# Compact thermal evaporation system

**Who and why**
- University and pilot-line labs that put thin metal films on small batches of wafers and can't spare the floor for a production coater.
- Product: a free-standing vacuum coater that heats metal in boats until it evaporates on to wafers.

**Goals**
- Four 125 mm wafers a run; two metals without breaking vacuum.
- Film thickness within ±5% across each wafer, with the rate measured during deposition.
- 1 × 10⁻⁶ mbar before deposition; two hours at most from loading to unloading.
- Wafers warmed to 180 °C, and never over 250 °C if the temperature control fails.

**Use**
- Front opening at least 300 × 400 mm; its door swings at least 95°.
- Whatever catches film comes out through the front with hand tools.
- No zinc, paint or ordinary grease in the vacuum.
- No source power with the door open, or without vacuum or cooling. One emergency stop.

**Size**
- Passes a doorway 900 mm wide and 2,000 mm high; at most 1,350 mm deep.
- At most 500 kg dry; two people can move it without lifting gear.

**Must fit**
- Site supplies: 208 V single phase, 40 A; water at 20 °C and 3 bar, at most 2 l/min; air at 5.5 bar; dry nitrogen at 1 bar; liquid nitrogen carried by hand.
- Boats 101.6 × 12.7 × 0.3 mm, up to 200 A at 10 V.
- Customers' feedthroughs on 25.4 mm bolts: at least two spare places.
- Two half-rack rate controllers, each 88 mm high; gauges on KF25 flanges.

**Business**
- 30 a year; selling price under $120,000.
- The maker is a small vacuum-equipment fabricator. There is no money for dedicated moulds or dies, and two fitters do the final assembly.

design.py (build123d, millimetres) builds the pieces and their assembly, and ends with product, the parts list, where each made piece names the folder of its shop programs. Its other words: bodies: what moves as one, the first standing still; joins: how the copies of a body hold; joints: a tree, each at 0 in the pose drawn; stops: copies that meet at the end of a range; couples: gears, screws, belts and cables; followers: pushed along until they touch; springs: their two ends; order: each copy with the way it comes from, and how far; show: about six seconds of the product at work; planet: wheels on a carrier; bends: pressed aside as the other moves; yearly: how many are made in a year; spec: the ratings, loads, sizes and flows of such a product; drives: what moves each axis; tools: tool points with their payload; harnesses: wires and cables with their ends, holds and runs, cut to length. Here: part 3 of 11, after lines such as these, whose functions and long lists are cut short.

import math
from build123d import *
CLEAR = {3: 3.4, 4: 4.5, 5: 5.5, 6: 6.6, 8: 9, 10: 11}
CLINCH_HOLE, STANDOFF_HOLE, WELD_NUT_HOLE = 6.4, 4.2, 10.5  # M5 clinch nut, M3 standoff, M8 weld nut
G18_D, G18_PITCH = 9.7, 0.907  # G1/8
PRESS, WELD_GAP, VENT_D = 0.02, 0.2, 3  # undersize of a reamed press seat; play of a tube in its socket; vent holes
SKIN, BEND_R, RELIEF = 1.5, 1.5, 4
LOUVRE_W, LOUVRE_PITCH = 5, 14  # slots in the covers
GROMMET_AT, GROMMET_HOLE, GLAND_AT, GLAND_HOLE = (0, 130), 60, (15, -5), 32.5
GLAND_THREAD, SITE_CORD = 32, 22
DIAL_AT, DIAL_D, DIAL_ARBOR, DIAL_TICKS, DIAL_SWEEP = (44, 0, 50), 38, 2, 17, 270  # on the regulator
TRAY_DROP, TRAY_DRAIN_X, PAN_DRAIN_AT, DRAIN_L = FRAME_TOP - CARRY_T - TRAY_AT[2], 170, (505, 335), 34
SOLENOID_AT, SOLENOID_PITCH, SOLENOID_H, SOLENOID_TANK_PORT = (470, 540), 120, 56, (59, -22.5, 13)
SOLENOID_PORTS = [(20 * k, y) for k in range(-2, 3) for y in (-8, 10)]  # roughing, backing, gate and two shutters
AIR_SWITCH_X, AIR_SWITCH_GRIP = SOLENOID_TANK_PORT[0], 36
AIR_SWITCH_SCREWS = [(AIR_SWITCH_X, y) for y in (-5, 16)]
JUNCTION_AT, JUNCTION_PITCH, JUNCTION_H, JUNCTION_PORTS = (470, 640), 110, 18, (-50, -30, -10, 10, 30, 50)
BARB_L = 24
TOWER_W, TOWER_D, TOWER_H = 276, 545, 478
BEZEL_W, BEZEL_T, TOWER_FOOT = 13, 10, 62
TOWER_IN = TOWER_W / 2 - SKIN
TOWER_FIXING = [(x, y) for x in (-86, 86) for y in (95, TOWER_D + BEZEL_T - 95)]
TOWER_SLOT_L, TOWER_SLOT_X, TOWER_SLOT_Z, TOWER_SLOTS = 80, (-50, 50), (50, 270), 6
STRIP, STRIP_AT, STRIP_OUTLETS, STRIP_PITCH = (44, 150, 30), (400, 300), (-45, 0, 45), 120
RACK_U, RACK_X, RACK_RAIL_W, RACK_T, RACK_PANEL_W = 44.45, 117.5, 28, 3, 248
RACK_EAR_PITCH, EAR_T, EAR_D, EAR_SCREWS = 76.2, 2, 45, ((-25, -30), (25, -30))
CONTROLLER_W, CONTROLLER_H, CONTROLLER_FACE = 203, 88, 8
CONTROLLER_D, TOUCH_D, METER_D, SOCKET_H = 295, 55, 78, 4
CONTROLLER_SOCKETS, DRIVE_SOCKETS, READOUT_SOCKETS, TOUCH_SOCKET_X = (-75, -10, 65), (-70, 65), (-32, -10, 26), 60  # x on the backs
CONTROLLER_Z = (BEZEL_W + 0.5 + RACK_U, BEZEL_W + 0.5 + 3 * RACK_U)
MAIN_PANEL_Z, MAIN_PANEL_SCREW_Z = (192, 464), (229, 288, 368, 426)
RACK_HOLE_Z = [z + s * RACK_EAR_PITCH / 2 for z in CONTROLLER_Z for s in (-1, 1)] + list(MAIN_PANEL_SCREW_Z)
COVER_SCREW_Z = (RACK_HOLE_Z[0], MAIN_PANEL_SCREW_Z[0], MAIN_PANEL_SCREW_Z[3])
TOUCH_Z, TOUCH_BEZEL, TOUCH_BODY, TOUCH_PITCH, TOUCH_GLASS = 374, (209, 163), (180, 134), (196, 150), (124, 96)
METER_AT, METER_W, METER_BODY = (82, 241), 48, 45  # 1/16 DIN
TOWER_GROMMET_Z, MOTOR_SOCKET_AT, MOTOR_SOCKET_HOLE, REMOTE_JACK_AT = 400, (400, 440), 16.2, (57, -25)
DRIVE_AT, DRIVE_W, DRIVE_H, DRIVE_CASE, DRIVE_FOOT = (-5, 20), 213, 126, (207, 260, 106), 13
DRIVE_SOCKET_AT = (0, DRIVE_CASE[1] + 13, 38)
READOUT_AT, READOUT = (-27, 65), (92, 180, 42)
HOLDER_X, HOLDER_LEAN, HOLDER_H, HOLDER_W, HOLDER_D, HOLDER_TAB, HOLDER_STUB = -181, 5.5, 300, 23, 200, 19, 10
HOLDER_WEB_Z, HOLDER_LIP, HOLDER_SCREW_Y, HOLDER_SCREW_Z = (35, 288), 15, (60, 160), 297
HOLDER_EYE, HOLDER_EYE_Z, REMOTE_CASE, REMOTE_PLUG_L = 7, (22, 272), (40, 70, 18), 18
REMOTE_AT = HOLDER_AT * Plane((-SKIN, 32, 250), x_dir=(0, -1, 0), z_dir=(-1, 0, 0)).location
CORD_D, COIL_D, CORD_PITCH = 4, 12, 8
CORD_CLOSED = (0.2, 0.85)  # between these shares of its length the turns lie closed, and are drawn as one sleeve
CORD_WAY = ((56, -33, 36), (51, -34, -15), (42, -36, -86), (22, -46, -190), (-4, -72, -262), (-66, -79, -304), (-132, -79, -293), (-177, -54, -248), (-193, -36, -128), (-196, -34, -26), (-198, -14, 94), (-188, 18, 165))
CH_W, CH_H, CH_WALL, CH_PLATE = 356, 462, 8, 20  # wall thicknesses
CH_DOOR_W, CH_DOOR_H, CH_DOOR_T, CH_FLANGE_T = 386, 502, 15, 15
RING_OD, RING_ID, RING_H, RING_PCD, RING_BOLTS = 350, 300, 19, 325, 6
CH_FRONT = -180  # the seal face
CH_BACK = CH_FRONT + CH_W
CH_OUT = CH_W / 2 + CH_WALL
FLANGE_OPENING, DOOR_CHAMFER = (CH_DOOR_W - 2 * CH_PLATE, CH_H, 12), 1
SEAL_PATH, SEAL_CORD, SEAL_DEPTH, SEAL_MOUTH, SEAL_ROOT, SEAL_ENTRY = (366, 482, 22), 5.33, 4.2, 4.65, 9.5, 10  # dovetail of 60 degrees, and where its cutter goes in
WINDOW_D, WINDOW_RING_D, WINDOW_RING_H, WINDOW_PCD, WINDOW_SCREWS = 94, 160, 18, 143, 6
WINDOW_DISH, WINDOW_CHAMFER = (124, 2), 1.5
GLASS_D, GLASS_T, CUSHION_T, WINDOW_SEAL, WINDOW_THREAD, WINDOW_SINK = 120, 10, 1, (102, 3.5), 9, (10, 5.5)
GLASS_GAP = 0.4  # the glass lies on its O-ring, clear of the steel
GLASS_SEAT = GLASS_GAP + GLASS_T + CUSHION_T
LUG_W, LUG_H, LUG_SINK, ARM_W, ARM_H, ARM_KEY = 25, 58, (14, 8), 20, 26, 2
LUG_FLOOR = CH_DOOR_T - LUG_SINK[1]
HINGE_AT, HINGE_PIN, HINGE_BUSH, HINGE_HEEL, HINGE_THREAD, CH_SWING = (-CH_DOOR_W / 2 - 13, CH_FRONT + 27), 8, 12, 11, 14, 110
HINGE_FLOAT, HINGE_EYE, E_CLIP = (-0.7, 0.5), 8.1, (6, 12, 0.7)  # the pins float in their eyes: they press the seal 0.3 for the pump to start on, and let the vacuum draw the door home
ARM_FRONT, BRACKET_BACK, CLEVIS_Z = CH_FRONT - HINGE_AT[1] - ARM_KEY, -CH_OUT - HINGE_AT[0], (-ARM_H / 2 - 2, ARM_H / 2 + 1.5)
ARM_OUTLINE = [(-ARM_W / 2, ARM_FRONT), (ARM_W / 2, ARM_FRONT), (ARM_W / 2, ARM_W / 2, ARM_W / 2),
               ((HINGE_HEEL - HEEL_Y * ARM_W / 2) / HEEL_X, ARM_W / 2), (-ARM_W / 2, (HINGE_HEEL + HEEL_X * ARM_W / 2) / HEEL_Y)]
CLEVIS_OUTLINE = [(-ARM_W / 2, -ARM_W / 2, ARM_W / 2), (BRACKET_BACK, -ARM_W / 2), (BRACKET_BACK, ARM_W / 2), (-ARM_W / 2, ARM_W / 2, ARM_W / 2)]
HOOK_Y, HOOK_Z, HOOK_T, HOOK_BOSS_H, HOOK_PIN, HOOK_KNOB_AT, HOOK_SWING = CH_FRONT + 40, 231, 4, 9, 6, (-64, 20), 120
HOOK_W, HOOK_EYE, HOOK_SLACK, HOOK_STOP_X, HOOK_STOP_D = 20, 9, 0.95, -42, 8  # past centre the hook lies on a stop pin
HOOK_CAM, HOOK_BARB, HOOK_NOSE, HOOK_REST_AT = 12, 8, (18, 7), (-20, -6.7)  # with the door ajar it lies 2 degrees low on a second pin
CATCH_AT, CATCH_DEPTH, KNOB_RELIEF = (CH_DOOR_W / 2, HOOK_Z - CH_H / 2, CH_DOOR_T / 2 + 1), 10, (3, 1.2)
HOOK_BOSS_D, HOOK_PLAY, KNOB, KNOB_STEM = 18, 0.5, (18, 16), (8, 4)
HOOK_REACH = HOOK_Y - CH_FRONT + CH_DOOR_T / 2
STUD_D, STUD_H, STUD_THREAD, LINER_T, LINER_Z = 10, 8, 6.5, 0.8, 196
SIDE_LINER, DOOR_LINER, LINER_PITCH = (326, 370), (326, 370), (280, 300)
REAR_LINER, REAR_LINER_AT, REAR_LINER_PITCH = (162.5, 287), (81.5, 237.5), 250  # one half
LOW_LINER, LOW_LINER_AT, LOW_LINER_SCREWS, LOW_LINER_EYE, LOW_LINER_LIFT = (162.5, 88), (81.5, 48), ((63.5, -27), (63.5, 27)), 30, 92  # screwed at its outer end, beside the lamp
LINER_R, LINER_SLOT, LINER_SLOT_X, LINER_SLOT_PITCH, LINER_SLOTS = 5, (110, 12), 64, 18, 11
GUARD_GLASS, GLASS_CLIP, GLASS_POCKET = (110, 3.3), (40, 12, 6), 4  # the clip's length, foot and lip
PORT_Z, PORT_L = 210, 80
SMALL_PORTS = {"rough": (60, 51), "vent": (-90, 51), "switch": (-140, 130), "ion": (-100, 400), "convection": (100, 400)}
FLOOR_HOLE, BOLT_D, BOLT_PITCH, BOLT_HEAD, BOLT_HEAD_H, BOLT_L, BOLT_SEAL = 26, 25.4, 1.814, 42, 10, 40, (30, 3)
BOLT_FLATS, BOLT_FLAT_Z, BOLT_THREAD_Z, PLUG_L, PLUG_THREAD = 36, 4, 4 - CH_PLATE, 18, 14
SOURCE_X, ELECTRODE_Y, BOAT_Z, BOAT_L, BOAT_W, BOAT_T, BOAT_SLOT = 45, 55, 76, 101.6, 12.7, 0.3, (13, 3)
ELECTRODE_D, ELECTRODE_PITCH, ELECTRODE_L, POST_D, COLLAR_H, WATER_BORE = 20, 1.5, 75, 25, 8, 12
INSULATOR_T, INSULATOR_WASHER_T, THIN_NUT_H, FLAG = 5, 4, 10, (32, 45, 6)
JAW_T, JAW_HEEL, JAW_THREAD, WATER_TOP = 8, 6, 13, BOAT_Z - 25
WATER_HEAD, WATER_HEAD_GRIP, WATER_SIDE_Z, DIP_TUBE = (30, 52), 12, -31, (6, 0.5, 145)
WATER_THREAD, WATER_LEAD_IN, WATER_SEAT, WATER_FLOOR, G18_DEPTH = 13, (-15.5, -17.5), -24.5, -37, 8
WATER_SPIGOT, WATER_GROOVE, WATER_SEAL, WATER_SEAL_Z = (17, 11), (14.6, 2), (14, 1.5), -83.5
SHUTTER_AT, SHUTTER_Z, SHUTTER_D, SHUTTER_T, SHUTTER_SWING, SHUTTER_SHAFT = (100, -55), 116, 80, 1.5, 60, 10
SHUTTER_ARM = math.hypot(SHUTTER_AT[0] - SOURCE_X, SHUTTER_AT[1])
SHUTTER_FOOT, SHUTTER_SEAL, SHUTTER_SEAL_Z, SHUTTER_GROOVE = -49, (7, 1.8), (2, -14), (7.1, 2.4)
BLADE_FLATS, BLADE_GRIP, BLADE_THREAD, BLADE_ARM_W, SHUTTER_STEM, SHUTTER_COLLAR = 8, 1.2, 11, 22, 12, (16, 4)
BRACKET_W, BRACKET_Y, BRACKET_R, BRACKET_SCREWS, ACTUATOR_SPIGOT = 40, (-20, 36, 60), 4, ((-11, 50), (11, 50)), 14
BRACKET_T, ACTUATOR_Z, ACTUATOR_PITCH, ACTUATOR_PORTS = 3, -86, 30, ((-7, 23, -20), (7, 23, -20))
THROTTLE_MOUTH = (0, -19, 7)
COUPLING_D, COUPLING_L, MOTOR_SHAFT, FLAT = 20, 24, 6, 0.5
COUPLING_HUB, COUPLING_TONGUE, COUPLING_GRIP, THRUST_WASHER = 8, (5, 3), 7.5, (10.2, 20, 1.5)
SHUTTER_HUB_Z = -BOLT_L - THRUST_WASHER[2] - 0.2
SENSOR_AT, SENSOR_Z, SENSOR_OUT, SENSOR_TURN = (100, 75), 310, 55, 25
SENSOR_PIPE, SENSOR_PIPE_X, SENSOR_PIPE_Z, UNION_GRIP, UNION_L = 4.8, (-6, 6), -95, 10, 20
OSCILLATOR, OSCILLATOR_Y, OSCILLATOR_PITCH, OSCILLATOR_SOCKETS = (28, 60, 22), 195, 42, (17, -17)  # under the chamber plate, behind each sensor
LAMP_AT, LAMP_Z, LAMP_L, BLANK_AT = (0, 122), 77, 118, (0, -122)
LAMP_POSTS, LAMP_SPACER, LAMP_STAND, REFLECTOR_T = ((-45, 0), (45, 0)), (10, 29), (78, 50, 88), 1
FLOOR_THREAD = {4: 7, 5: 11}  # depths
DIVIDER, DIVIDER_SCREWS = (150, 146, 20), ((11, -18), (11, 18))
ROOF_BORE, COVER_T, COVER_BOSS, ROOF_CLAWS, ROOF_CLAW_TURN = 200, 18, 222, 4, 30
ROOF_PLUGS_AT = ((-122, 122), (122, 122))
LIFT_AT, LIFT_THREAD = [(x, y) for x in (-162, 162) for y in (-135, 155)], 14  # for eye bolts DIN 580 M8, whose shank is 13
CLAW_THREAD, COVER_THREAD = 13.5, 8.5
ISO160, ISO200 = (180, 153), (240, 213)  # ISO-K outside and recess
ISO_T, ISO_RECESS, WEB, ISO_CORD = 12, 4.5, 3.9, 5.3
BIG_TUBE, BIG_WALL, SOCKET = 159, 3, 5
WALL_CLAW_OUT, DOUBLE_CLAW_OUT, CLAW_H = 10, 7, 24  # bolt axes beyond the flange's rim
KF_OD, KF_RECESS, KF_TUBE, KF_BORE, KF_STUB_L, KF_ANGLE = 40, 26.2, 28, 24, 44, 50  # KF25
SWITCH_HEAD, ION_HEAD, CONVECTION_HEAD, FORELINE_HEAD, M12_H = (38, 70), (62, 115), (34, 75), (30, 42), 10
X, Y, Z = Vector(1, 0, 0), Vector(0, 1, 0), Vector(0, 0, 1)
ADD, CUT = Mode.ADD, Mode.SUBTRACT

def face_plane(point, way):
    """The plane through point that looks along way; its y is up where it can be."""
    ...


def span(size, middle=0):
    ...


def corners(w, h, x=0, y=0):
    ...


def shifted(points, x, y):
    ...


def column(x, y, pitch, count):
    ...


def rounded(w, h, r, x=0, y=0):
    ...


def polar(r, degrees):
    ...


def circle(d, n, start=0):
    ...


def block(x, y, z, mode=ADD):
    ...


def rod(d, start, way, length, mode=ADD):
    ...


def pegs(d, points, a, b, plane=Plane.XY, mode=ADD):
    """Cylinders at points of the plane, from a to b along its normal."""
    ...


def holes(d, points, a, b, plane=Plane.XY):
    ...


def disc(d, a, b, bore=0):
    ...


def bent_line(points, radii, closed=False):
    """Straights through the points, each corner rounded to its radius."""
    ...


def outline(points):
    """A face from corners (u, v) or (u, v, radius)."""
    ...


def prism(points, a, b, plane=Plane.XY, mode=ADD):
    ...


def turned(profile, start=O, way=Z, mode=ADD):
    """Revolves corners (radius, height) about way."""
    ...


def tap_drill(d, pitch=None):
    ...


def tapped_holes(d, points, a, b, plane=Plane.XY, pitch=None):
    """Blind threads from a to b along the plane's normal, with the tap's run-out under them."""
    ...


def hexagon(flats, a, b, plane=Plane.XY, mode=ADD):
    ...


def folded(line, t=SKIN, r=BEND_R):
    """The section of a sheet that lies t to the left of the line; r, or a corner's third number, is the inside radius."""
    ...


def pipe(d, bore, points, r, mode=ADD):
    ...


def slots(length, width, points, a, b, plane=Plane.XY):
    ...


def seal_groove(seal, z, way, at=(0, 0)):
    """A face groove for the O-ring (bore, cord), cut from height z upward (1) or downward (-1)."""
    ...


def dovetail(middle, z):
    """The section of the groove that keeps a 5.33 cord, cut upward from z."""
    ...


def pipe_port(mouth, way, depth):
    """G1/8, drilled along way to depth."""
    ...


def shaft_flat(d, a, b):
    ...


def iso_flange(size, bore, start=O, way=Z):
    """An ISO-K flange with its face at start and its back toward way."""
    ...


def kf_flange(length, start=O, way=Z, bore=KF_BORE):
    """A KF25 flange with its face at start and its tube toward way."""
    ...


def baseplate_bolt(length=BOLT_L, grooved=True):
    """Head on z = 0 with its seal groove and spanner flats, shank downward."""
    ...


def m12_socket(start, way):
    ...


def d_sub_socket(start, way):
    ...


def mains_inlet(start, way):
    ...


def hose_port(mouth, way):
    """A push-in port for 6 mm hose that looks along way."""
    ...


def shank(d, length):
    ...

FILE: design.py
def make_drain_outlet():
    """Its sealing flange lies on z = 0."""
    with BuildPart() as p:
        turned([(4, -DRAIN_L), (4.7, -DRAIN_L), (5.4, 4 - DRAIN_L), (5, 4 - DRAIN_L), (5, -14), (7, -14), (7, 0), (11, 0), (11, 1), (10, 1.5), (4, 1.5)])
    return p.part


def make_solenoid_bank():
    with BuildPart() as p:
        block(span(SOLENOID_PITCH + 14), span(45), (0, 22))
        for x, _ in SOLENOID_PORTS[::2]:
            block(span(15, x), (-45, 22), (22, 48))
        pegs(11, SOLENOID_PORTS, 48, SOLENOID_H)
        holes(6, SOLENOID_PORTS[:3:2] + SOLENOID_PORTS[4:], 44, SOLENOID_H)  # the line valves' second ports are plugged
        holes(6, [(12, 11)], -SOLENOID_PITCH / 2 - 7, 5 - SOLENOID_PITCH / 2, Plane.YZ)
        rod(6, SOLENOID_TANK_PORT, Y, 12, CUT)
        d_sub_socket((SOLENOID_PITCH / 2 + 7, 0, 11), X)
        holes(5, [(x, 0) for x in span(SOLENOID_PITCH)], 0, 8)
        holes(5, AIR_SWITCH_SCREWS, 14, 22)
    return p.part


def make_air_switch():
    """The last station of the bank; it is wired through the bank's plug."""
    with BuildPart() as p:
        block(span(15, AIR_SWITCH_X), (-20, 22), (22, 46))
        pegs(8, [(AIR_SWITCH_X, 5.5)], 46, 49)
        holes(CLEAR[5], AIR_SWITCH_SCREWS, 22, AIR_SWITCH_GRIP)
        holes(9, AIR_SWITCH_SCREWS, AIR_SWITCH_GRIP, 46)
    return p.part


def make_junction_box():
    with BuildPart() as p:
        prism(rounded(JUNCTION_PITCH + 14, 32, 4), 0, JUNCTION_H)
        for x in JUNCTION_PORTS:
            m12_socket((x, 0, JUNCTION_H), Z)
        m12_socket((JUNCTION_PITCH / 2 + 7, 0, JUNCTION_H / 2), X)
        holes(5, [(x, 0) for x in span(JUNCTION_PITCH)], 0, 8)
    return p.part


def make_hose_barb():
    """G1/8, with its crimped sleeve."""
    with BuildPart() as p:
        disc(G18_D, -6, 0)
        hexagon(15, 0, 6)
        disc(14, 6, BARB_L)
        holes(5, [(0, 0)], -6, BARB_L)
    return p.part


def make_bulkhead():
    with BuildPart() as p:
        disc(14, -22, 0)
        hexagon(19, 0, 6)
        disc(12, 6, 14)
        hexagon(15, 14, 26)
        holes(6, [(0, 0)], -22, 26)
    return p.part


def make_regulator():
    """Filter regulator with gauge, on its own bulkhead nipple."""
    with BuildPart() as p:
        disc(14, -22, 30)
        hexagon(19, 0, 6)
        block(span(40), span(40), (30, 70))
        turned([(0, -75), (13, -75, 6), (16, -20), (15, 20), (14, 52, 3), (0, 52)], (0, 0, 50), Y)
        turned([(0, 20), (6, 20), (6, 26), (21, 26), (21, 46), (DIAL_D / 2, 46), (DIAL_D / 2, DIAL_AT[0]), (0, DIAL_AT[0])], (0, 0, DIAL_AT[2]), X)
        rod(DIAL_ARBOR, DIAL_AT, X, 2)
        disc(13, 70, 86)
        holes(6, [(0, 0)], -22, 86)
    return p.part


def make_regulator_dial():
    with BuildPart() as p:
        disc(DIAL_D + PRESS, 0, 1, DIAL_ARBOR + 1)
        with Locations((0, 0, 1)), PolarLocations(DIAL_D / 2 - 4, DIAL_TICKS, 90 - DIAL_SWEEP / 2, DIAL_SWEEP, endpoint=True):
            Box(4, 0.8, 0.8, mode=CUT)
    return p.part


def make_regulator_needle():
    """At rest on the first tick."""
    with BuildPart() as p:
        prism([(-6, -1.2), (DIAL_D / 2 - 5, -0.3), (DIAL_D / 2 - 5, 0.3), (-6, 1.2)], 1.3, 1.8, Plane.XY.rotated((0, 0, 90 + DIAL_SWEEP / 2)))
        disc(5, 1.1, 2)
        holes(DIAL_ARBOR - PRESS, [(0, 0)], 1, 2)
    return p.part


def make_mains_gland(bore):
    with BuildPart() as p:
        disc(GLAND_THREAD, -11, 0)
        hexagon(40, 0, 6)
        turned([(0, 6), (17, 6), (17, 10), (20, 10), (20, 36, 5), (0, 36)])
        holes(bore, [(0, 0)], -11, 36)
    return p.part


# ======== Instrument tower ========
def make_tower_right_side():
    with BuildPart() as p:
        prism(folded([(TOWER_W / 2 - TOWER_FOOT, 0), (TOWER_W / 2, 0), (TOWER_W / 2, TOWER_H)]), -TOWER_D, -BEZEL_T, Plane.XZ)
        holes(CLEAR[5], TOWER_FIXING[2:], 0, SKIN)
    return p.part


def make_tower_left_side():
    with BuildPart() as p:
        add(make_tower_right_side())
        mirror(about=Plane.YZ, mode=Mode.REPLACE)
        holes(CLINCH_HOLE, [(y, HOLDER_SCREW_Z) for y in HOLDER_SCREW_Y], -TOWER_W / 2, -TOWER_IN, Plane.YZ)
        holes(MOTOR_SOCKET_HOLE, [MOTOR_SOCKET_AT], -TOWER_W / 2, -TOWER_IN, Plane.YZ)
        holes(CLEAR[4], [(STRIP_AT[0], STRIP_AT[1] + z) for z in span(STRIP_PITCH)], -TOWER_W / 2, -TOWER_IN, Plane.YZ)
    return p.part


def make_tower_top():
    with BuildPart() as p:
        block((-TOWER_IN, TOWER_IN), (BEZEL_T, TOWER_D), (0, SKIN))
    return p.part


def make_bezel_stile():
    with BuildPart() as p:
        block(span(BEZEL_W), span(BEZEL_T), (0, TOWER_H))
    return p.part


def make_bezel_bar():
    with BuildPart() as p:
        block(span(TOWER_W - 2 * BEZEL_W), span(BEZEL_T), span(BEZEL_W))
    return p.part


def make_rack_rail():
    """Flat; x and y are the tower's x and z. Tapped M5 for 10-32"""
    with BuildPart() as p:
        block((TOWER_IN - RACK_RAIL_W, TOWER_IN), (RELIEF, TOWER_H - RELIEF), span(RACK_T))
        holes(5, [(RACK_X, z) for z in RACK_HOLE_Z], *span(RACK_T))
    return p.part


def make_tower_cover():
    with BuildPart() as p:
        prism(rounded(2 * TOWER_IN - 1, TOWER_H - 4, 3, 0, TOWER_H / 2), 0, SKIN)
        holes(CLEAR[5], [(s * RACK_X, z) for s in (-1, 1) for z in COVER_SCREW_Z], 0, SKIN)
        holes(GROMMET_HOLE, [(0, TOWER_GROMMET_Z)], 0, SKIN)
        slots(TOWER_SLOT_L, LOUVRE_W, [at for x in TOWER_SLOT_X for z in TOWER_SLOT_Z for at in column(x, z, LOUVRE_PITCH, TOWER_SLOTS)], 0, SKIN)
    return p.part


def make_instrument_panel():
    with BuildPart() as p:
        block(span(RACK_PANEL_W), MAIN_PANEL_Z, (-RACK_T, 0))
        block(span(TOUCH_BODY[0] + 1), span(TOUCH_BODY[1] + 1, TOUCH_Z), (-RACK_T, 0), CUT)
        block(span(METER_BODY + 0.5, METER_AT[0]), span(METER_BODY + 0.5, METER_AT[1]), (-RACK_T, 0), CUT)
        holes(CLEAR[4], corners(*TOUCH_PITCH, 0, TOUCH_Z), -RACK_T, 0)
        holes(CLEAR[5], [(s * RACK_X, z) for s in (-1, 1) for z in MAIN_PANEL_SCREW_Z], -RACK_T, 0)
    return p.part

def make_rack_ear():
    """About its controller's middle; the rail's face is z = 0."""
    with BuildPart() as p:
        side = CONTROLLER_W / 2
        prism(folded([(RACK_PANEL_W / 2, EAR_T), (side, EAR_T), (side, -EAR_D)], EAR_T, EAR_T), *span(CONTROLLER_H), Plane.XZ)
        holes(CLEAR[5], [(RACK_X, y) for y in span(RACK_EAR_PITCH)], 0, EAR_T)
        holes(CLEAR[4], EAR_SCREWS, side, side + EAR_T, Plane.YZ)
    return p.part


def make_remote_holder():
    """Drawn upright; it stands slanted, with its upper tab flat on the tower's side."""
    with BuildPart() as p:
        lean, (low, high) = math.radians(HOLDER_LEAN), HOLDER_WEB_Z
        gap = -TOWER_W / 2 - HOLDER_X
        reach, tab, stub = (gap - high * math.sin(lean)) / math.cos(lean), HOLDER_TAB, HOLDER_STUB
        prism(folded([(-HOLDER_W, 0), (0, 0), (0, stub)]), 0, HOLDER_H)
        holes(HOLDER_EYE, [(-HOLDER_W / 2, z) for z in HOLDER_EYE_Z], -SKIN, 0, Plane.XZ)
        block((-SKIN, 0), (stub, stub + 2), (low + RELIEF, high - RELIEF))
        line = [(reach - SKIN - tab * math.sin(lean), high + tab * math.cos(lean)), (reach - SKIN, high), (-SKIN, high), (-SKIN, low), (HOLDER_LIP, low)]
        prism(folded(line), -HOLDER_D, -stub - 2, Plane.XZ)
        holes(CLEAR[5], [(y, HOLDER_SCREW_Z) for y in HOLDER_SCREW_Y], gap - 2, gap + 1, Plane(Rot(Y=-HOLDER_LEAN) * Plane.YZ.location))
    return p.part


def make_glass(w, h):
    with BuildPart() as p:
        block(span(w), span(h), (0, 1))
    return p.part


def make_touch_panel():
    with BuildPart() as p:
        prism(rounded(*TOUCH_BEZEL, 5), 0, 6)
        chamfer(p.edges().group_by(Axis.Z)[-1], 1.5)
        block(span(TOUCH_BODY[0]), span(TOUCH_BODY[1]), (-TOUCH_D, 0))
        block(span(22, TOUCH_SOCKET_X), span(14), (-TOUCH_D - SOCKET_H, -TOUCH_D))
        block(span(TOUCH_GLASS[0]), span(TOUCH_GLASS[1]), (3, 6), CUT)
        holes(4, corners(*TOUCH_PITCH), 0, 4)
    return p.part


def make_heat_controller():
    with BuildPart() as p:
        prism(rounded(METER_W, METER_W, 2), 0, 5)
        block(span(METER_BODY), span(METER_BODY), (-METER_D, 0))
        block(span(40), span(28, 6), (3.5, 5), CUT)
        pegs(7, [(x, -16) for x in (-16.5, -5.5, 5.5, 16.5)], 5, 6)
    return p.part


def make_meter_collar():
    with BuildPart() as p:
        block(span(METER_W + 1), span(METER_W + 10), (-12, 0))
        block(span(METER_BODY - 0.06), span(METER_BODY - 0.06), (-12, 0), CUT)
    return p.part


# Fronts of the deposition controllers: display (x, y, width, height), and keys (x, y, width, height)
UPPER_DISPLAY, LOWER_DISPLAY = (-26, 0, 85, 58), (-13, 3, 118, 32)
UPPER_KEYS = [(29 + 13.7 * i, y, 9, 9) for i in range(5) for y in (34, 19)] + [(29, 4, 9, 9), (83.8, 4, 9, 9), (56.4, 4, 9, 8), (42.7, -4, 9, 8), (70.1, -4, 9, 8), (56.4, -12, 9, 8),
              (93, -25, 16, 9), (-83, 28, 13, 10), (-83, 14, 13, 10), (-83, -13, 13, 13)]
LOWER_KEYS = ([(70 + 12.5 * i, 25 - 11.8 * j, 8, 8) for i in range(3) for j in range(5)] + [(82.5, -34, 12, 6)] + [(-88, y, 13, 8) for y in (15, 2, -11, -29)]
              + [(-58 + 14.5 * i, -32, 10, 7) for i in range(7)])


def keypad(keys, mode=ADD):
    """A rubber mat behind the front, with its keys standing through."""
    block(span(CONTROLLER_W - 3), span(CONTROLLER_H - 8), (3, 4), mode)
    with BuildSketch(Plane.XY.offset(4)) as tops:
        for x, y, w, h in keys:
            with Locations((x, y)):
                RectangleRounded(w, h, 2)
    extrude(tops.sketch, 5.5, mode=mode)


def make_keypad(keys):
    with BuildPart() as p:
        keypad(keys)
    return p.part


def make_controller(display, keys):
    """Half-rack, two units high; the rail's face is z = 0."""
    with BuildPart() as p:
        x, y, w, h = display
        block(span(CONTROLLER_W), span(CONTROLLER_H - 2), (-CONTROLLER_D, EAR_T))
        for socket, across in zip((mains_inlet, m12_socket, d_sub_socket), CONTROLLER_SOCKETS):
            socket((across, 0, -CONTROLLER_D), -Z)
        prism(rounded(CONTROLLER_W + 5, CONTROLLER_H, 2), EAR_T, CONTROLLER_FACE)
        block(span(w, x), span(h, y), (6, CONTROLLER_FACE), CUT)
        keypad(keys, CUT)
        holes(4, [REMOTE_JACK_AT], 4.5, CONTROLLER_FACE)
        for side in (-1, 1):
            holes(4, EAR_SCREWS, side * CONTROLLER_W / 2, side * (CONTROLLER_W / 2 - 8), Plane.YZ)
    return p.part


def make_drive_case():
    """Turbopump drive, from the middle of its front on the surface it stands on."""
    with BuildPart() as p:
        w, d, h = DRIVE_CASE
        prism(rounded(w, h, 2, 0, DRIVE_FOOT + h / 2), -d, -3, Plane.XZ)
        pegs(20, corners(w - 40, d - 60, 0, d / 2), 0, DRIVE_FOOT)
        rod(23, DRIVE_SOCKET_AT, -Y, 14)  # pump socket
        for socket, x in zip((mains_inlet, d_sub_socket), DRIVE_SOCKETS):
            socket((x, d, DRIVE_SOCKET_AT[2]), Y)
    return p.part


def make_drive_front():
    with BuildPart() as p:
        prism(rounded(DRIVE_W, DRIVE_H, 2, 0, 7 + DRIVE_H / 2), -3, 0, Plane.XZ)
        prism(rounded(30, 14, 3, 32, 29), 0, 2, Plane.XZ)  # start and stop keys
        prism([(-58, 37), (-13, 37), (-13, 46)], -0.6, 0, Plane.XZ, CUT)  # speed bar
        pegs(5, [(-77, 30), (62, 30), (80, 30)], 0, 1.5, Plane.XZ)
        pegs(5.5, corners(DRIVE_W - 16, DRIVE_H - 10, 0, 7 + DRIVE_H / 2), 0, 1.5, Plane.XZ)
    return p.part


def make_gauge_readout():
    with BuildPart() as p:
        w, d, h = READOUT
        prism(rounded(w, h, 2, 0, h / 2), -d, 0, Plane.XZ)
        block(span(44, -8), (0, 1), (20, 36), CUT)
        for socket, x in zip((m12_socket, m12_socket, d_sub_socket), READOUT_SOCKETS):
            socket((x, d, h / 2), Y)
        pegs(6, [(x, z) for x in (24, 36) for z in (22, 33)], 0, 1.5, Plane.XZ)
    return p.part


def make_hand_remote():
    """Its magnetic back is z = 0."""
    with BuildPart() as p:
        w, h, t = REMOTE_CASE
        prism(rounded(w, h, 6), 0, t)
        prism(rounded(12, 26, 3, 0, 10), t, t + 3)
    return p.part


def make_remote_cord():
    """The remote's own coiled cord, with its moulded plug, straight tail and boot, as it hangs before the tower."""
    with BuildPart() as p:
        jack, boot = Vector(REMOTE_JACK_AT[0], BEZEL_T - CONTROLLER_FACE, CONTROLLER_Z[1] + REMOTE_JACK_AT[1]), REMOTE_AT * Pos(0, -REMOTE_CASE[1] / 2, REMOTE_CASE[2] / 2)
        up = (boot * Pos(Y=1)).position - boot.position
        hang = Edge.make_spline([*[Vector(at) for at in CORD_WAY], boot.position - up * 8], tangents=[-Z, up])
        count = 3 * round(hang.length / CORD_PITCH)
        side, points = X, []
        for k in range(count + 1):
            way = hang.tangent_at(k / count)
            side = (side - way * side.dot(way)).normalized()
            u, v = polar((COIL_D - CORD_D) / 2, 120 * k)
            points.append(hang.position_at(k / count) + side * u + way.cross(side) * v)
        heading = (Y * (-math.pi * (COIL_D - CORD_D)) - Z * CORD_PITCH).normalized()
        arcs = []
        for a, b in zip(points, points[1:]):
            arcs.append(Edge.make_tangent_arc(a, heading, b))
            heading = arcs[-1].tangent_at(1)
        first, last = (round(share * count) for share in CORD_CLOSED)
        for d, path in ((CORD_D, Wire(arcs[:first + 2])), (COIL_D + 0.5, hang.trim(first / count, last / count)), (CORD_D, Wire(arcs[last - 2:]))):
            sweep(Face(Wire.make_circle(d / 2, face_plane(path @ 0, path % 0))), path)
        turned([(0, -3.5), (2, -3.5), (2, 0), (5, 0), (4, REMOTE_PLUG_L), (0, REMOTE_PLUG_L)], jack, -Y)
        pipe(CORD_D, 0, [jack - Y * 5, (jack.X, CORD_WAY[0][1], jack.Z), CORD_WAY[0]], 12)
        turned([(0, -5), (COIL_D / 2 + 0.5, -5), (COIL_D / 2 + 0.5, 3), (CORD_D / 2 + 1.5, 8), (0, 8)], CORD_WAY[0])
        rod(COIL_D + 2, boot.position, -up, 14)
    return p.part


def make_outlet_strip():
    """Its back is z = 0."""
    with BuildPart() as p:
        prism(rounded(*STRIP[:2], 3), 0, STRIP[2])
        for y in STRIP_OUTLETS:
            mains_inlet((0, y, STRIP[2]), Z)
        holes(4, [(0, y) for y in span(STRIP_PITCH)], 0, 7)
    return p.part


def make_motor_socket():
    """M12 panel socket with an M16 body."""
    with BuildPart() as p:
        disc(16, -10, 0)
        disc(12, -18, -10)
        hexagon(19, 0, 3)
        m12_socket((0, 0, 3), Z)
    return p.part


# ======== Chamber weldment ========
ELECTRODES_AT = [(sx * SOURCE_X, sy * ELECTRODE_Y) for sx in (-1, 1) for sy in (-1, 1)]
SHUTTERS_AT = [(s * SHUTTER_AT[0], SHUTTER_AT[1]) for s in (-1, 1)]
SENSORS_AT = [(s * SENSOR_AT[0], SENSOR_AT[1]) for s in (-1, 1)]
PLATE_Y = (CH_FRONT + CH_FLANGE_T, CH_BACK + CH_WALL)
ROOF_CLAWS_AT = circle(ISO200[0] + 2 * WALL_CLAW_OUT, ROOF_CLAWS, ROOF_CLAW_TURN)
RING_BOLTS_AT = circle(RING_PCD, RING_BOLTS, 30)


def make_chamber_floor():
    with BuildPart() as p:
        block((-CH_OUT, CH_OUT), PLATE_Y, (-CH_PLATE, 0))
        holes(FLOOR_HOLE, ELECTRODES_AT + SHUTTERS_AT + SENSORS_AT + [LAMP_AT, BLANK_AT], -CH_PLATE, 0)  # baseplate hole 26
        for at in ELECTRODES_AT + SHUTTERS_AT:
            seal_groove(BOLT_SEAL, 0, -1, at)
        tapped_holes(4, DIVIDER_SCREWS, 0, -FLOOR_THREAD[4])
        tapped_holes(5, shifted(LAMP_POSTS, *LAMP_AT), 0, -FLOOR_THREAD[5])
        tapped_holes(5, [c for at in SHUTTERS_AT for c in shifted(BRACKET_SCREWS, *at)], -CH_PLATE, FLOOR_THREAD[5] - CH_PLATE)
    return p.part


def make_chamber_roof():
    """Four eye bolts at its corners lift the fitted chamber, and then come out."""
    with BuildPart() as p:
        block((-CH_OUT, CH_OUT), PLATE_Y, (-CH_PLATE, 0))
        holes(ROOF_BORE, [(0, 0)], -CH_PLATE, 0)
        holes(ISO200[1], [(0, 0)], -ISO_RECESS, 0)  # ISO200 recess
        tapped_holes(10, ROOF_CLAWS_AT, 0, -CLAW_THREAD)
        tapped_holes(8, LIFT_AT, 0, -LIFT_THREAD)
        holes(FLOOR_HOLE, ROOF_PLUGS_AT, -CH_PLATE, 0)  # baseplate hole 26
    return p.part


def make_side_wall():
    """Flat; x and y are the chamber's y and z."""
    with BuildPart() as p:
        block((PLATE_Y[0], CH_BACK), (0, CH_H), (0, CH_WALL))
    return p.part


def make_rear_wall():
    """Flat; x and y are the chamber's x and z."""
    with BuildPart() as p:
        block((-CH_OUT, CH_OUT), (0, CH_H), (0, CH_WALL))
        holes(BIG_TUBE + WELD_GAP, [(0, PORT_Z)], 0, CH_WALL)
        holes(KF_TUBE + WELD_GAP, list(SMALL_PORTS.values()), 0, CH_WALL)
    return p.part


def make_door_flange():
    with BuildPart() as p:
        block(span(CH_DOOR_W), span(CH_DOOR_H), (-CH_FLANGE_T, 0))
        prism(rounded(*FLANGE_OPENING), -CH_FLANGE_T, 0, mode=CUT)
    return p.part


def make_base_ring():
    with BuildPart() as p:
        disc(RING_OD, 0, RING_H, RING_ID)
        holes(8, RING_BOLTS_AT, 0, RING_H)
    return p.part


def make_big_tube(length):
    with BuildPart() as p:
        disc(BIG_TUBE, 0, length, BIG_TUBE - 2 * BIG_WALL)
    return p.part


def make_port_tube():
    return make_big_tube(PORT_L)


def make_weld_flange():
    with BuildPart() as p:
        iso_flange(ISO160, ISO160[1])  # ISO-K160
        holes(BIG_TUBE + WELD_GAP, [(0, 0)], ISO_T - SOCKET, ISO_T)
    return p.part


def make_kf_stub():
    with BuildPart() as p:
        kf_flange(KF_STUB_L)  # KF25
    return p.part


def make_liner_stud():
    with BuildPart() as p:
        disc(STUD_D, 0, STUD_H, tap_drill(4))
        holes(4, [(0, 0)], STUD_H - STUD_THREAD, STUD_H)
    return p.part


# ======== Chamber door (its seal face is z = 0) ========
HINGE_SLOT = rounded(HINGE_EYE, HINGE_EYE + HINGE_FLOAT[1] - HINGE_FLOAT[0], HINGE_EYE / 2, 0, sum(HINGE_FLOAT) / 2)
E_CLIP_Z = -LUG_H / 2 - 0.1 - E_CLIP[2]


def seal_path(w, h, r):
    return bent_line([(0, -h / 2)] + corners(w, h)[1:] + corners(w, h)[:1], [0] + [r] * 4, closed=True)


def make_chamber_door():
    with BuildPart() as p:
        block(span(CH_DOOR_W), span(CH_DOOR_H), (0, CH_DOOR_T))
        chamfer(p.edges().group_by(Axis.Z)[-1], DOOR_CHAMFER)
        y = -SEAL_PATH[1] / 2
        sweep(Plane.YZ * outline(dovetail(y, 0)), seal_path(*SEAL_PATH), mode=CUT)
        holes(SEAL_ENTRY, [(0, y)], 0, SEAL_DEPTH)
        holes(WINDOW_D, [(0, 0)], 0, CH_DOOR_T)
        seal_groove(WINDOW_SEAL, CH_DOOR_T + GLASS_GAP, -1)
        tapped_holes(5, circle(WINDOW_PCD, WINDOW_SCREWS), CH_DOOR_T, CH_DOOR_T - WINDOW_THREAD)
        rod(HOOK_PIN - PRESS, CATCH_AT, -X, CATCH_DEPTH + 1, CUT)
    return p.part


def make_cord_seal(path, cord):
    """An O-ring as it lies in a groove with four corners."""
    with BuildPart() as p:
        with BuildSketch(Plane.YZ) as section:
            with Locations((-path[1] / 2, 0)):
                Circle(cord / 2)
        sweep(section.sketch, seal_path(*path))
    return p.part


def make_window_glass():
    with BuildPart() as p:
        disc(GLASS_D, 0, GLASS_T)
    return p.part


def make_window_cushion():
    with BuildPart() as p:
        disc(GLASS_D, 0, CUSHION_T, WINDOW_D + 4)
    return p.part


def make_window_ring():
    with BuildPart() as p:
        rim, seat, top, eye = WINDOW_RING_D / 2, GLASS_SEAT, WINDOW_RING_H, WINDOW_D / 2
        room, dish, floor = GLASS_D / 2 + 0.5, WINDOW_DISH[0] / 2, top - WINDOW_DISH[1]
        turned([(room, 0), (rim, 0), (rim, top - 1), (rim - 1, top), (dish + 1, top), (dish, floor), (eye + WINDOW_CHAMFER, floor), (eye, floor - WINDOW_CHAMFER), (eye, seat), (room, seat)])
        holes(CLEAR[5], circle(WINDOW_PCD, WINDOW_SCREWS), 0, top)
        holes(WINDOW_SINK[0], circle(WINDOW_PCD, WINDOW_SCREWS), top - WINDOW_SINK[1], top)
    return p.part


def make_hinge_lug():
    """Welded to the door's edge; about the screw that holds the arm."""
    with BuildPart() as p:
        edge = -CH_DOOR_W / 2 - HINGE_AT[0]
        block((edge - LUG_W, edge), span(LUG_H), (0, CH_DOOR_T))
        block((edge - LUG_W, edge), span(ARM_H + 0.1), (0, ARM_KEY), CUT)
        holes(CLEAR[8], [(0, 0)], 0, CH_DOOR_T)
        holes(LUG_SINK[0], [(0, 0)], LUG_FLOOR, CH_DOOR_T)
    return p.part


def make_hinge_arm():
    """About the pin; the flat on its heel is the door's stop."""
    with BuildPart() as p:
        prism(ARM_OUTLINE, *span(ARM_H))
        holes(HINGE_BUSH, [(0, 0)], *span(ARM_H))
        tapped_holes(8, [(0, 0)], -ARM_FRONT, -ARM_FRONT - HINGE_THREAD, Plane.XZ)
    return p.part


def make_hinge_bracket():
    """A clevis welded to the side wall; about the pin."""
    with BuildPart() as p:
        prism(CLEVIS_OUTLINE, *span(LUG_H))
        block((-ARM_W / 2, HINGE_HEEL), span(ARM_W), CLEVIS_Z, CUT)
        prism(HINGE_SLOT, *span(LUG_H), mode=CUT)
    return p.part


def make_hinge_pin():
    with BuildPart() as p:
        r, neck, top, foot, lip = HINGE_PIN / 2, E_CLIP[0] / 2, LUG_H / 2, E_CLIP_Z - 2, E_CLIP_Z + E_CLIP[2] + 0.05
        turned([(0, foot), (r - 0.5, foot), (r, foot + 0.5), (r, E_CLIP_Z), (neck, E_CLIP_Z), (neck, lip), (r, lip), (r, top), (r + 2, top), (r + 2, top + 2, 0.5), (0, top + 2)])
    return p.part


def make_hinge_bush():
    with BuildPart() as p:
        turned([(4.04, -2), (8, -2), (8, 0), ((HINGE_BUSH + 0.04) / 2, 0), ((HINGE_BUSH + 0.04) / 2, 24), (4.04, 24)])
    return p.part


def make_hook_boss():
    """Welded to the right wall; the hook turns on its neck."""
    with BuildPart() as p:
        neck = HOOK_BOSS_H + HOOK_T + HOOK_PLAY
        disc(HOOK_BOSS_D, 0, HOOK_BOSS_H)
        disc(HOOK_EYE - 0.1, HOOK_BOSS_H, neck)
        holes(5, [(0, 0)], 0, neck)
    return p.part


def make_door_hook():
    """Flat, about its pivot. The catch pin lifts it by its nose; pressed home by the knob over its nose, its sloping jaw just draws the door on to the seal, which the vacuum then squeezes."""
    with BuildPart() as p:
        pin, slot, r, (kx, ky) = -HOOK_REACH - 1, HOOK_PIN / 2 + 0.1, HOOK_W / 2, HOOK_KNOB_AT
        jaw, slope = pin - slot - HOOK_SLACK, math.tan(math.radians(HOOK_CAM))
        nose, barb = jaw - HOOK_NOSE[0], jaw - slope * HOOK_BARB
        prism([(r, -r, r), (r, r, r), (kx + 8, r, 2), (kx + 6, ky + 6, 5), (nose, ky + 6, 5), (nose, HOOK_NOSE[1]), (barb - 2, -HOOK_BARB), (barb, -HOOK_BARB),
               (jaw + slope * HOOK_PIN / 2, HOOK_PIN / 2, 2), (pin + slot + 1, HOOK_PIN / 2, 2), (pin + slot + 1, -2), (-14, -2, 3), (-8, -r, 5)], 0, HOOK_T)
        holes(HOOK_EYE, [(0, 0)], 0, HOOK_T)
        holes(4, [HOOK_KNOB_AT], 0, HOOK_T)
    return p.part


def make_hook_knob():
    with BuildPart() as p:
        (neck, wide), (stem, waist), (rim, top) = ((d / 2, z) for d, z in (KNOB_RELIEF, KNOB_STEM, KNOB))
        turned(shank(4, HOOK_T)[:3] + [(2, -wide), (neck, -wide), (neck, 0), (stem, 0), (stem, waist), (rim, waist + 2, 2), (rim, top, 3), (0, top)])
    return p.part


# ======== Liners ========
def make_side_liner():
    with BuildPart() as p:
        prism(rounded(*SIDE_LINER, LINER_R), 0, LINER_T)
        holes(CLEAR[4], corners(*LINER_PITCH), 0, LINER_T)
    return p.part


def make_rear_liner():
    """One half, slotted before the pump port. It slides to the middle and comes out over the lamp, between the crystal heads."""
    with BuildPart() as p:
        x, z = REAR_LINER_AT
        prism(rounded(*REAR_LINER, LINER_R), 0, LINER_T)
        holes(CLEAR[4], [(0, y) for y in span(REAR_LINER_PITCH)], 0, LINER_T)
        slots(*LINER_SLOT, column(LINER_SLOT_X - x, PORT_Z - z - LINER_SLOT_PITCH * (LINER_SLOTS - 1) / 2, LINER_SLOT_PITCH, LINER_SLOTS), 0, LINER_T)
    return p.part


def make_low_liner(port):
    """Covers half of the rear wall's foot, and is open at that port. It lifts out over the lamp once the rear liner is gone."""
    with BuildPart() as p:
        x, z = SMALL_PORTS[port]
        side = math.copysign(1, x)
        prism(rounded(*LOW_LINER, LINER_R), 0, LINER_T)
        holes(CLEAR[4], [(side * u, v) for u, v in LOW_LINER_SCREWS], 0, LINER_T)
        holes(LOW_LINER_EYE, [(x - side * LOW_LINER_AT[0], z - LOW_LINER_AT[1])], 0, LINER_T)
    return p.part


def make_door_liner():
    with BuildPart() as p:
        prism(rounded(*DOOR_LINER, LINER_R), 0, LINER_T)
        holes(CLEAR[4], corners(*LINER_PITCH), 0, LINER_T)
        holes(WINDOW_D + 6, [(0, CH_H / 2 - LINER_Z)], 0, LINER_T)
    return p.part


def make_glass_clip():
    """Three make a pocket on the door's liner; the glass's edge is y = 0."""
    with BuildPart() as p:
        length, foot, lip = GLASS_CLIP
        prism(folded([(-lip, GLASS_POCKET), (0, GLASS_POCKET), (0, 0), (foot, 0)], LINER_T, LINER_T), *span(length), Plane.YZ)
    return p.part


def make_guard_glass():
    """Takes the coating in the window's place, and lifts out for cleaning."""
    with BuildPart() as p:
        prism(rounded(GUARD_GLASS[0], GUARD_GLASS[0], 3), 0, GUARD_GLASS[1])
    return p.part


def make_divider():
    """Keeps each source's vapour off the other source and its crystal."""
    with BuildPart() as p:
        length, high, foot = DIVIDER
        prism(folded([(-SKIN / 2, high), (-SKIN / 2, 0), (foot, 0)]), *span(length), Plane.XZ)
        holes(CLEAR[4], DIVIDER_SCREWS, 0, SKIN)
    return p.part


# ======== Sources (the chamber's floor is z = 0) ========
WATER_SOCKET = ((tap_drill(ELECTRODE_D, ELECTRODE_PITCH) / 2, WATER_LEAD_IN[0]), (WATER_SPIGOT[0] / 2, WATER_LEAD_IN[1]), (WATER_SPIGOT[0] / 2, WATER_SEAT))


def make_electrode():
    with BuildPart() as p:
        r, collar, foot, top = ELECTRODE_D / 2, INSULATOR_T + COLLAR_H, -ELECTRODE_L, BOAT_Z + BOAT_SLOT[1]
        spigot, tip = WATER_SPIGOT[0] / 2 - 0.05, foot - WATER_SPIGOT[1]
        turned([(WATER_BORE / 2, tip), (spigot, tip), (spigot, foot), (r - 1, foot), (r, foot + 1), (r, INSULATOR_T), (BOLT_HEAD / 2, INSULATOR_T), (BOLT_HEAD / 2, collar), (POST_D / 2, collar),
                (POST_D / 2, top), (0, top), (0, WATER_TOP + 3.6), (WATER_BORE / 2, WATER_TOP)])
        turned(corners(2, WATER_GROOVE[1], WATER_GROOVE[0] / 2 + 1, WATER_SEAL_Z), mode=CUT)
        block(span(BOAT_SLOT[0]), span(POST_D), (BOAT_Z, top), CUT)  # lines up boat and jaw
        tapped_holes(6, [(0, 0)], BOAT_Z, BOAT_Z - JAW_THREAD)
    return p.part


def make_insulator():
    with BuildPart() as p:
        bore = ELECTRODE_D / 2 + 0.1
        turned([(bore, 1 - CH_PLATE), (FLOOR_HOLE / 2 - 0.1, 1 - CH_PLATE), (FLOOR_HOLE / 2 - 0.1, 0), (BOLT_HEAD / 2, 0), (BOLT_HEAD / 2, INSULATOR_T), (bore, INSULATOR_T)])
        seal_groove(BOLT_SEAL, INSULATOR_T, -1)
    return p.part


def make_insulator_washer():
    with BuildPart() as p:
        disc(BOLT_HEAD, 0, INSULATOR_WASHER_T, ELECTRODE_D + 0.2)
    return p.part


def make_cable_flag():
    """Clamped between the electrode's nuts; takes an M10 lug."""
    with BuildPart() as p:
        wide, reach, thick = FLAG
        prism(rounded(wide, reach + wide, 5, 0, reach / 2), 0, thick)
        holes(ELECTRODE_D + 0.5, [(0, 0)], 0, thick)
        holes(CLEAR[10], [(0, reach)], 0, thick)
    return p.part


def make_boat_jaw():
    """Rests on its heel and on the boat's end."""
    with BuildPart() as p:
        prism(rounded(BOAT_W, POST_D, 1), 0, JAW_T)
        block(span(BOAT_W), (-POST_D / 2, JAW_HEEL), (0, BOAT_T), CUT)
        holes(CLEAR[6], [(0, 0)], 0, JAW_T)
    return p.part


def make_boat():
    with BuildPart() as p:
        block(span(BOAT_W), span(BOAT_L), (0, BOAT_T))
        prism(rounded(11, 36, 5), -3, 0)
        prism(rounded(11 - 2 * BOAT_T, 36 - 2 * BOAT_T, 5 - BOAT_T), BOAT_T - 3, BOAT_T, mode=CUT)
    return p.part


def make_water_head():
    """Screws on the electrode's foot, where a nut locks it at any bearing: water goes up the dip tube and leaves at the side."""
    with BuildPart() as p:
        flats, length = WATER_HEAD
        hexagon(flats, -length, 0)
        holes(ELECTRODE_D, [(0, 0)], -WATER_THREAD, 0)
        turned([(0, 0), (WATER_SOCKET[0][0], 0), *WATER_SOCKET, (0, WATER_SEAT)], mode=CUT)
        holes(WATER_BORE, [(0, 0)], WATER_FLOOR, 0)
        holes(DIP_TUBE[0] + 0.1, [(0, 0)], -length, 0)
        tapped_holes(G18_D, [(0, 0)], -length, G18_DEPTH - length, pitch=G18_PITCH)
        pipe_port((0, flats / 2, WATER_SIDE_Z), -Y, flats / 2 - DIP_TUBE[0] / 2)
    return p.part


def make_dip_tube():
    with BuildPart() as p:
        disc(DIP_TUBE[0], 0, DIP_TUBE[2], DIP_TUBE[0] - 2 * DIP_TUBE[1])
    return p.part


def make_blank_plug():
    """Shuts a spare baseplate hole; a bolt draws it down."""
    with BuildPart() as p:
        baseplate_bolt(PLUG_L)
        tapped_holes(10, [(0, 0)], -PLUG_L, PLUG_THREAD - PLUG_L)
    return p.part


def make_shutter_gland():
    with BuildPart() as p:
        baseplate_bolt(grooved=False)
        r = SHUTTER_SHAFT / 2
        turned([(0, -BOLT_L), (r, -BOLT_L), (r, BOLT_HEAD_H - 1.5), (r + 0.6, BOLT_HEAD_H), (0, BOLT_HEAD_H)], mode=CUT)
    return p.part


def make_shutter_shaft():
    with BuildPart() as p:
        r, collar, top = SHUTTER_SHAFT / 2 - 0.025, BOLT_HEAD_H + SHUTTER_COLLAR[1], SHUTTER_Z + BLADE_GRIP
        rim, stem = SHUTTER_COLLAR[0] / 2, SHUTTER_STEM / 2
        turned([(0, SHUTTER_FOOT), (r - 0.5, SHUTTER_FOOT), (r, SHUTTER_FOOT + 0.5), (r, BOLT_HEAD_H), (rim, BOLT_HEAD_H), (rim, collar), (stem, collar), (stem, top), (0, top)])
        for z in SHUTTER_SEAL_Z:
            turned(corners(2, SHUTTER_GROOVE[1], SHUTTER_GROOVE[0] / 2 + 1, z), mode=CUT)
        shaft_flat(SHUTTER_SHAFT, SHUTTER_FOOT, SHUTTER_HUB_Z)
        for side in (-1, 1):  # flats that drive the blade
            block((side * BLADE_FLATS / 2, side * rim), span(2 * rim), (SHUTTER_Z, top), CUT)
        tapped_holes(5, [(0, 0)], top, top - BLADE_THREAD)
    return p.part


def make_shutter_blade():
    with BuildPart() as p:
        with BuildSketch():
            with Locations((0, SHUTTER_ARM / 2)):
                SlotCenterToCenter(SHUTTER_ARM, BLADE_ARM_W, rotation=90)
            with Locations((0, SHUTTER_ARM)):
                Circle(SHUTTER_D / 2)
            RectangleRounded(BLADE_FLATS + 0.2, SHUTTER_STEM + 0.4, 1, mode=CUT)
        extrude(amount=SHUTTER_T)
    return p.part


def make_actuator_bracket():
    """Screwed under the floor beside the gland, once a socket has tightened the gland's nut."""
    with BuildPart() as p:
        top, foot, (tip, web, ear) = -CH_PLATE - BRACKET_T, ACTUATOR_Z, BRACKET_Y
        prism(folded([(tip, foot), (web, foot), (web, top), (ear, top)], BRACKET_T, BRACKET_R), *span(BRACKET_W), Plane.YZ)
        holes(CLEAR[5], BRACKET_SCREWS, top, top + BRACKET_T)
        holes(ACTUATOR_SPIGOT + 0.2, [(0, 0)], foot, foot + BRACKET_T)
        holes(CLEAR[4], [(x, 0) for x in span(ACTUATOR_PITCH)], foot, foot + BRACKET_T)
    return p.part

def make_actuator_case():
    with BuildPart() as p:
        turned([(0, -38), (21, -38, 2), (21, 0), (ACTUATOR_SPIGOT / 2, 0), (ACTUATOR_SPIGOT / 2, 2.5), (0, 2.5)])
        turned([(0, -34), (3.03, -34), (3.03, -30), (16, -30), (16, -10), (3.03, -10), (3.03, 3), (0, 3)], mode=CUT)
        holes(4, [(x, 0) for x in span(ACTUATOR_PITCH)], -7, 0)
        block(span(26), (16.5, ACTUATOR_PORTS[0][1]), span(12, ACTUATOR_PORTS[0][2]))
        for mouth in ACTUATOR_PORTS:
            rod(5, mouth, -Y, 5, CUT)
    return p.part


def make_actuator_vane():
    with BuildPart() as p:
        disc(MOTOR_SHAFT - 0.02, -33, 27)
        block(span(3), (-15.9, 0), (-29.95, -10.05))
        shaft_flat(MOTOR_SHAFT, 15, 27)
    return p.part


def make_coupling_hub(bore):
    """About the coupling's middle; a set screw along x holds it on its shaft's flat. The two hubs' tongues lie crosswise."""
    with BuildPart() as p:
        r, end, face = COUPLING_D / 2, COUPLING_L / 2, COUPLING_L / 2 - COUPLING_HUB
        wide, high = COUPLING_TONGUE
        turned([(bore / 2, face - high), (r, face - high), (r, end - 0.5), (r - 0.5, end), (bore / 2, end)])
        with Locations(Rot(Z=90 * (bore == MOTOR_SHAFT))), Locations(*[(0, y, face - high / 2) for y in span(wide + r)]):
            Box(COUPLING_D, r, high, mode=CUT)
        rod(4, (0, 0, end - COUPLING_HUB / 2), X, r, CUT)
    return p.part


def make_coupling_disc():
    """Slides on both tongues, and so takes up what the bent brackets are out of line."""
    with BuildPart() as p:
        face, (wide, high) = COUPLING_L / 2 - COUPLING_HUB, COUPLING_TONGUE
        disc(COUPLING_D, -face, face)
        block(span(COUPLING_D), span(wide), (-face, high + 0.3 - face), CUT)
        block(span(wide), span(COUPLING_D), (face - high - 0.3, face), CUT)
    return p.part


def make_air_throttle():
    """A banjo on an M5 stud; its needle meters the air that leaves, and a nut locks it."""
    with BuildPart() as p:
        turned([(0, -4), (2.5, -4), (2.5, 0), (4.8, 0), (4.8, 13), (1.5, 13), (1.5, 21), (3, 21), (3, 25), (0, 25)])
        hexagon(8, 13, 16)
        hexagon(6, 16, 18)
        hose_port(THROTTLE_MOUTH, -Y)
    return p.part


def make_crystal_head():
    """Water-cooled sensor on its own baseplate bolt; the crystal looks down."""
    with BuildPart() as p:
        baseplate_bolt()
        for x in SENSOR_PIPE_X:
            pipe(SENSOR_PIPE, 0, [(x, 0, SENSOR_PIPE_Z), (x, 0, SENSOR_Z), (x, SENSOR_OUT - 10, SENSOR_Z)], 15)
        pipe(2.4, 0, [(0, 7, 5), (0, 7, SENSOR_Z - 4), (0, SENSOR_OUT - 10, SENSOR_Z - 4)], 15)
        rod(9, (0, 7, -BOLT_L + 1), -Z, 15)
        prism(rounded(28, 34, 6, 0, SENSOR_OUT), *span(16, SENSOR_Z))
        holes(14.2, [(0, SENSOR_OUT + 2)], SENSOR_Z - 7, SENSOR_Z - 6.7)  # crystal seat
        holes(8, [(0, SENSOR_OUT + 2)], SENSOR_Z - 8, SENSOR_Z - 7)
    return p.part


def make_pipe_union():
    """Its ferrule is swaged on a sensor's pipe, whose tip is z = 0; the other end takes 6 mm hose."""
    with BuildPart() as p:
        hexagon(10, -UNION_GRIP, 4)
        disc(10, 4, UNION_L)
        turned([(0, -UNION_GRIP), (SENSOR_PIPE / 2, -UNION_GRIP), (SENSOR_PIPE / 2, 0), (1.7, 0), (1.7, 6), (3, 6), (3, UNION_L), (0, UNION_L)], mode=CUT)
    return p.part


def make_oscillator():
    """Drives the crystal over a short lead; its controller feeds it through the signal cable."""
    with BuildPart() as p:
        wide, long, high = OSCILLATOR
        prism(rounded(wide, long, 3), 0, high)
        prism(rounded(OSCILLATOR_PITCH + 12, 20, 3), 0, 1.5)
        holes(CLEAR[4], [(x, 0) for x in span(OSCILLATOR_PITCH)], 0, 1.5)
        for d, y in zip((6.3, 9.6), OSCILLATOR_SOCKETS):  # SMA, BNC
            rod(d, (0, y, high), Z, M12_H)
    return p.part
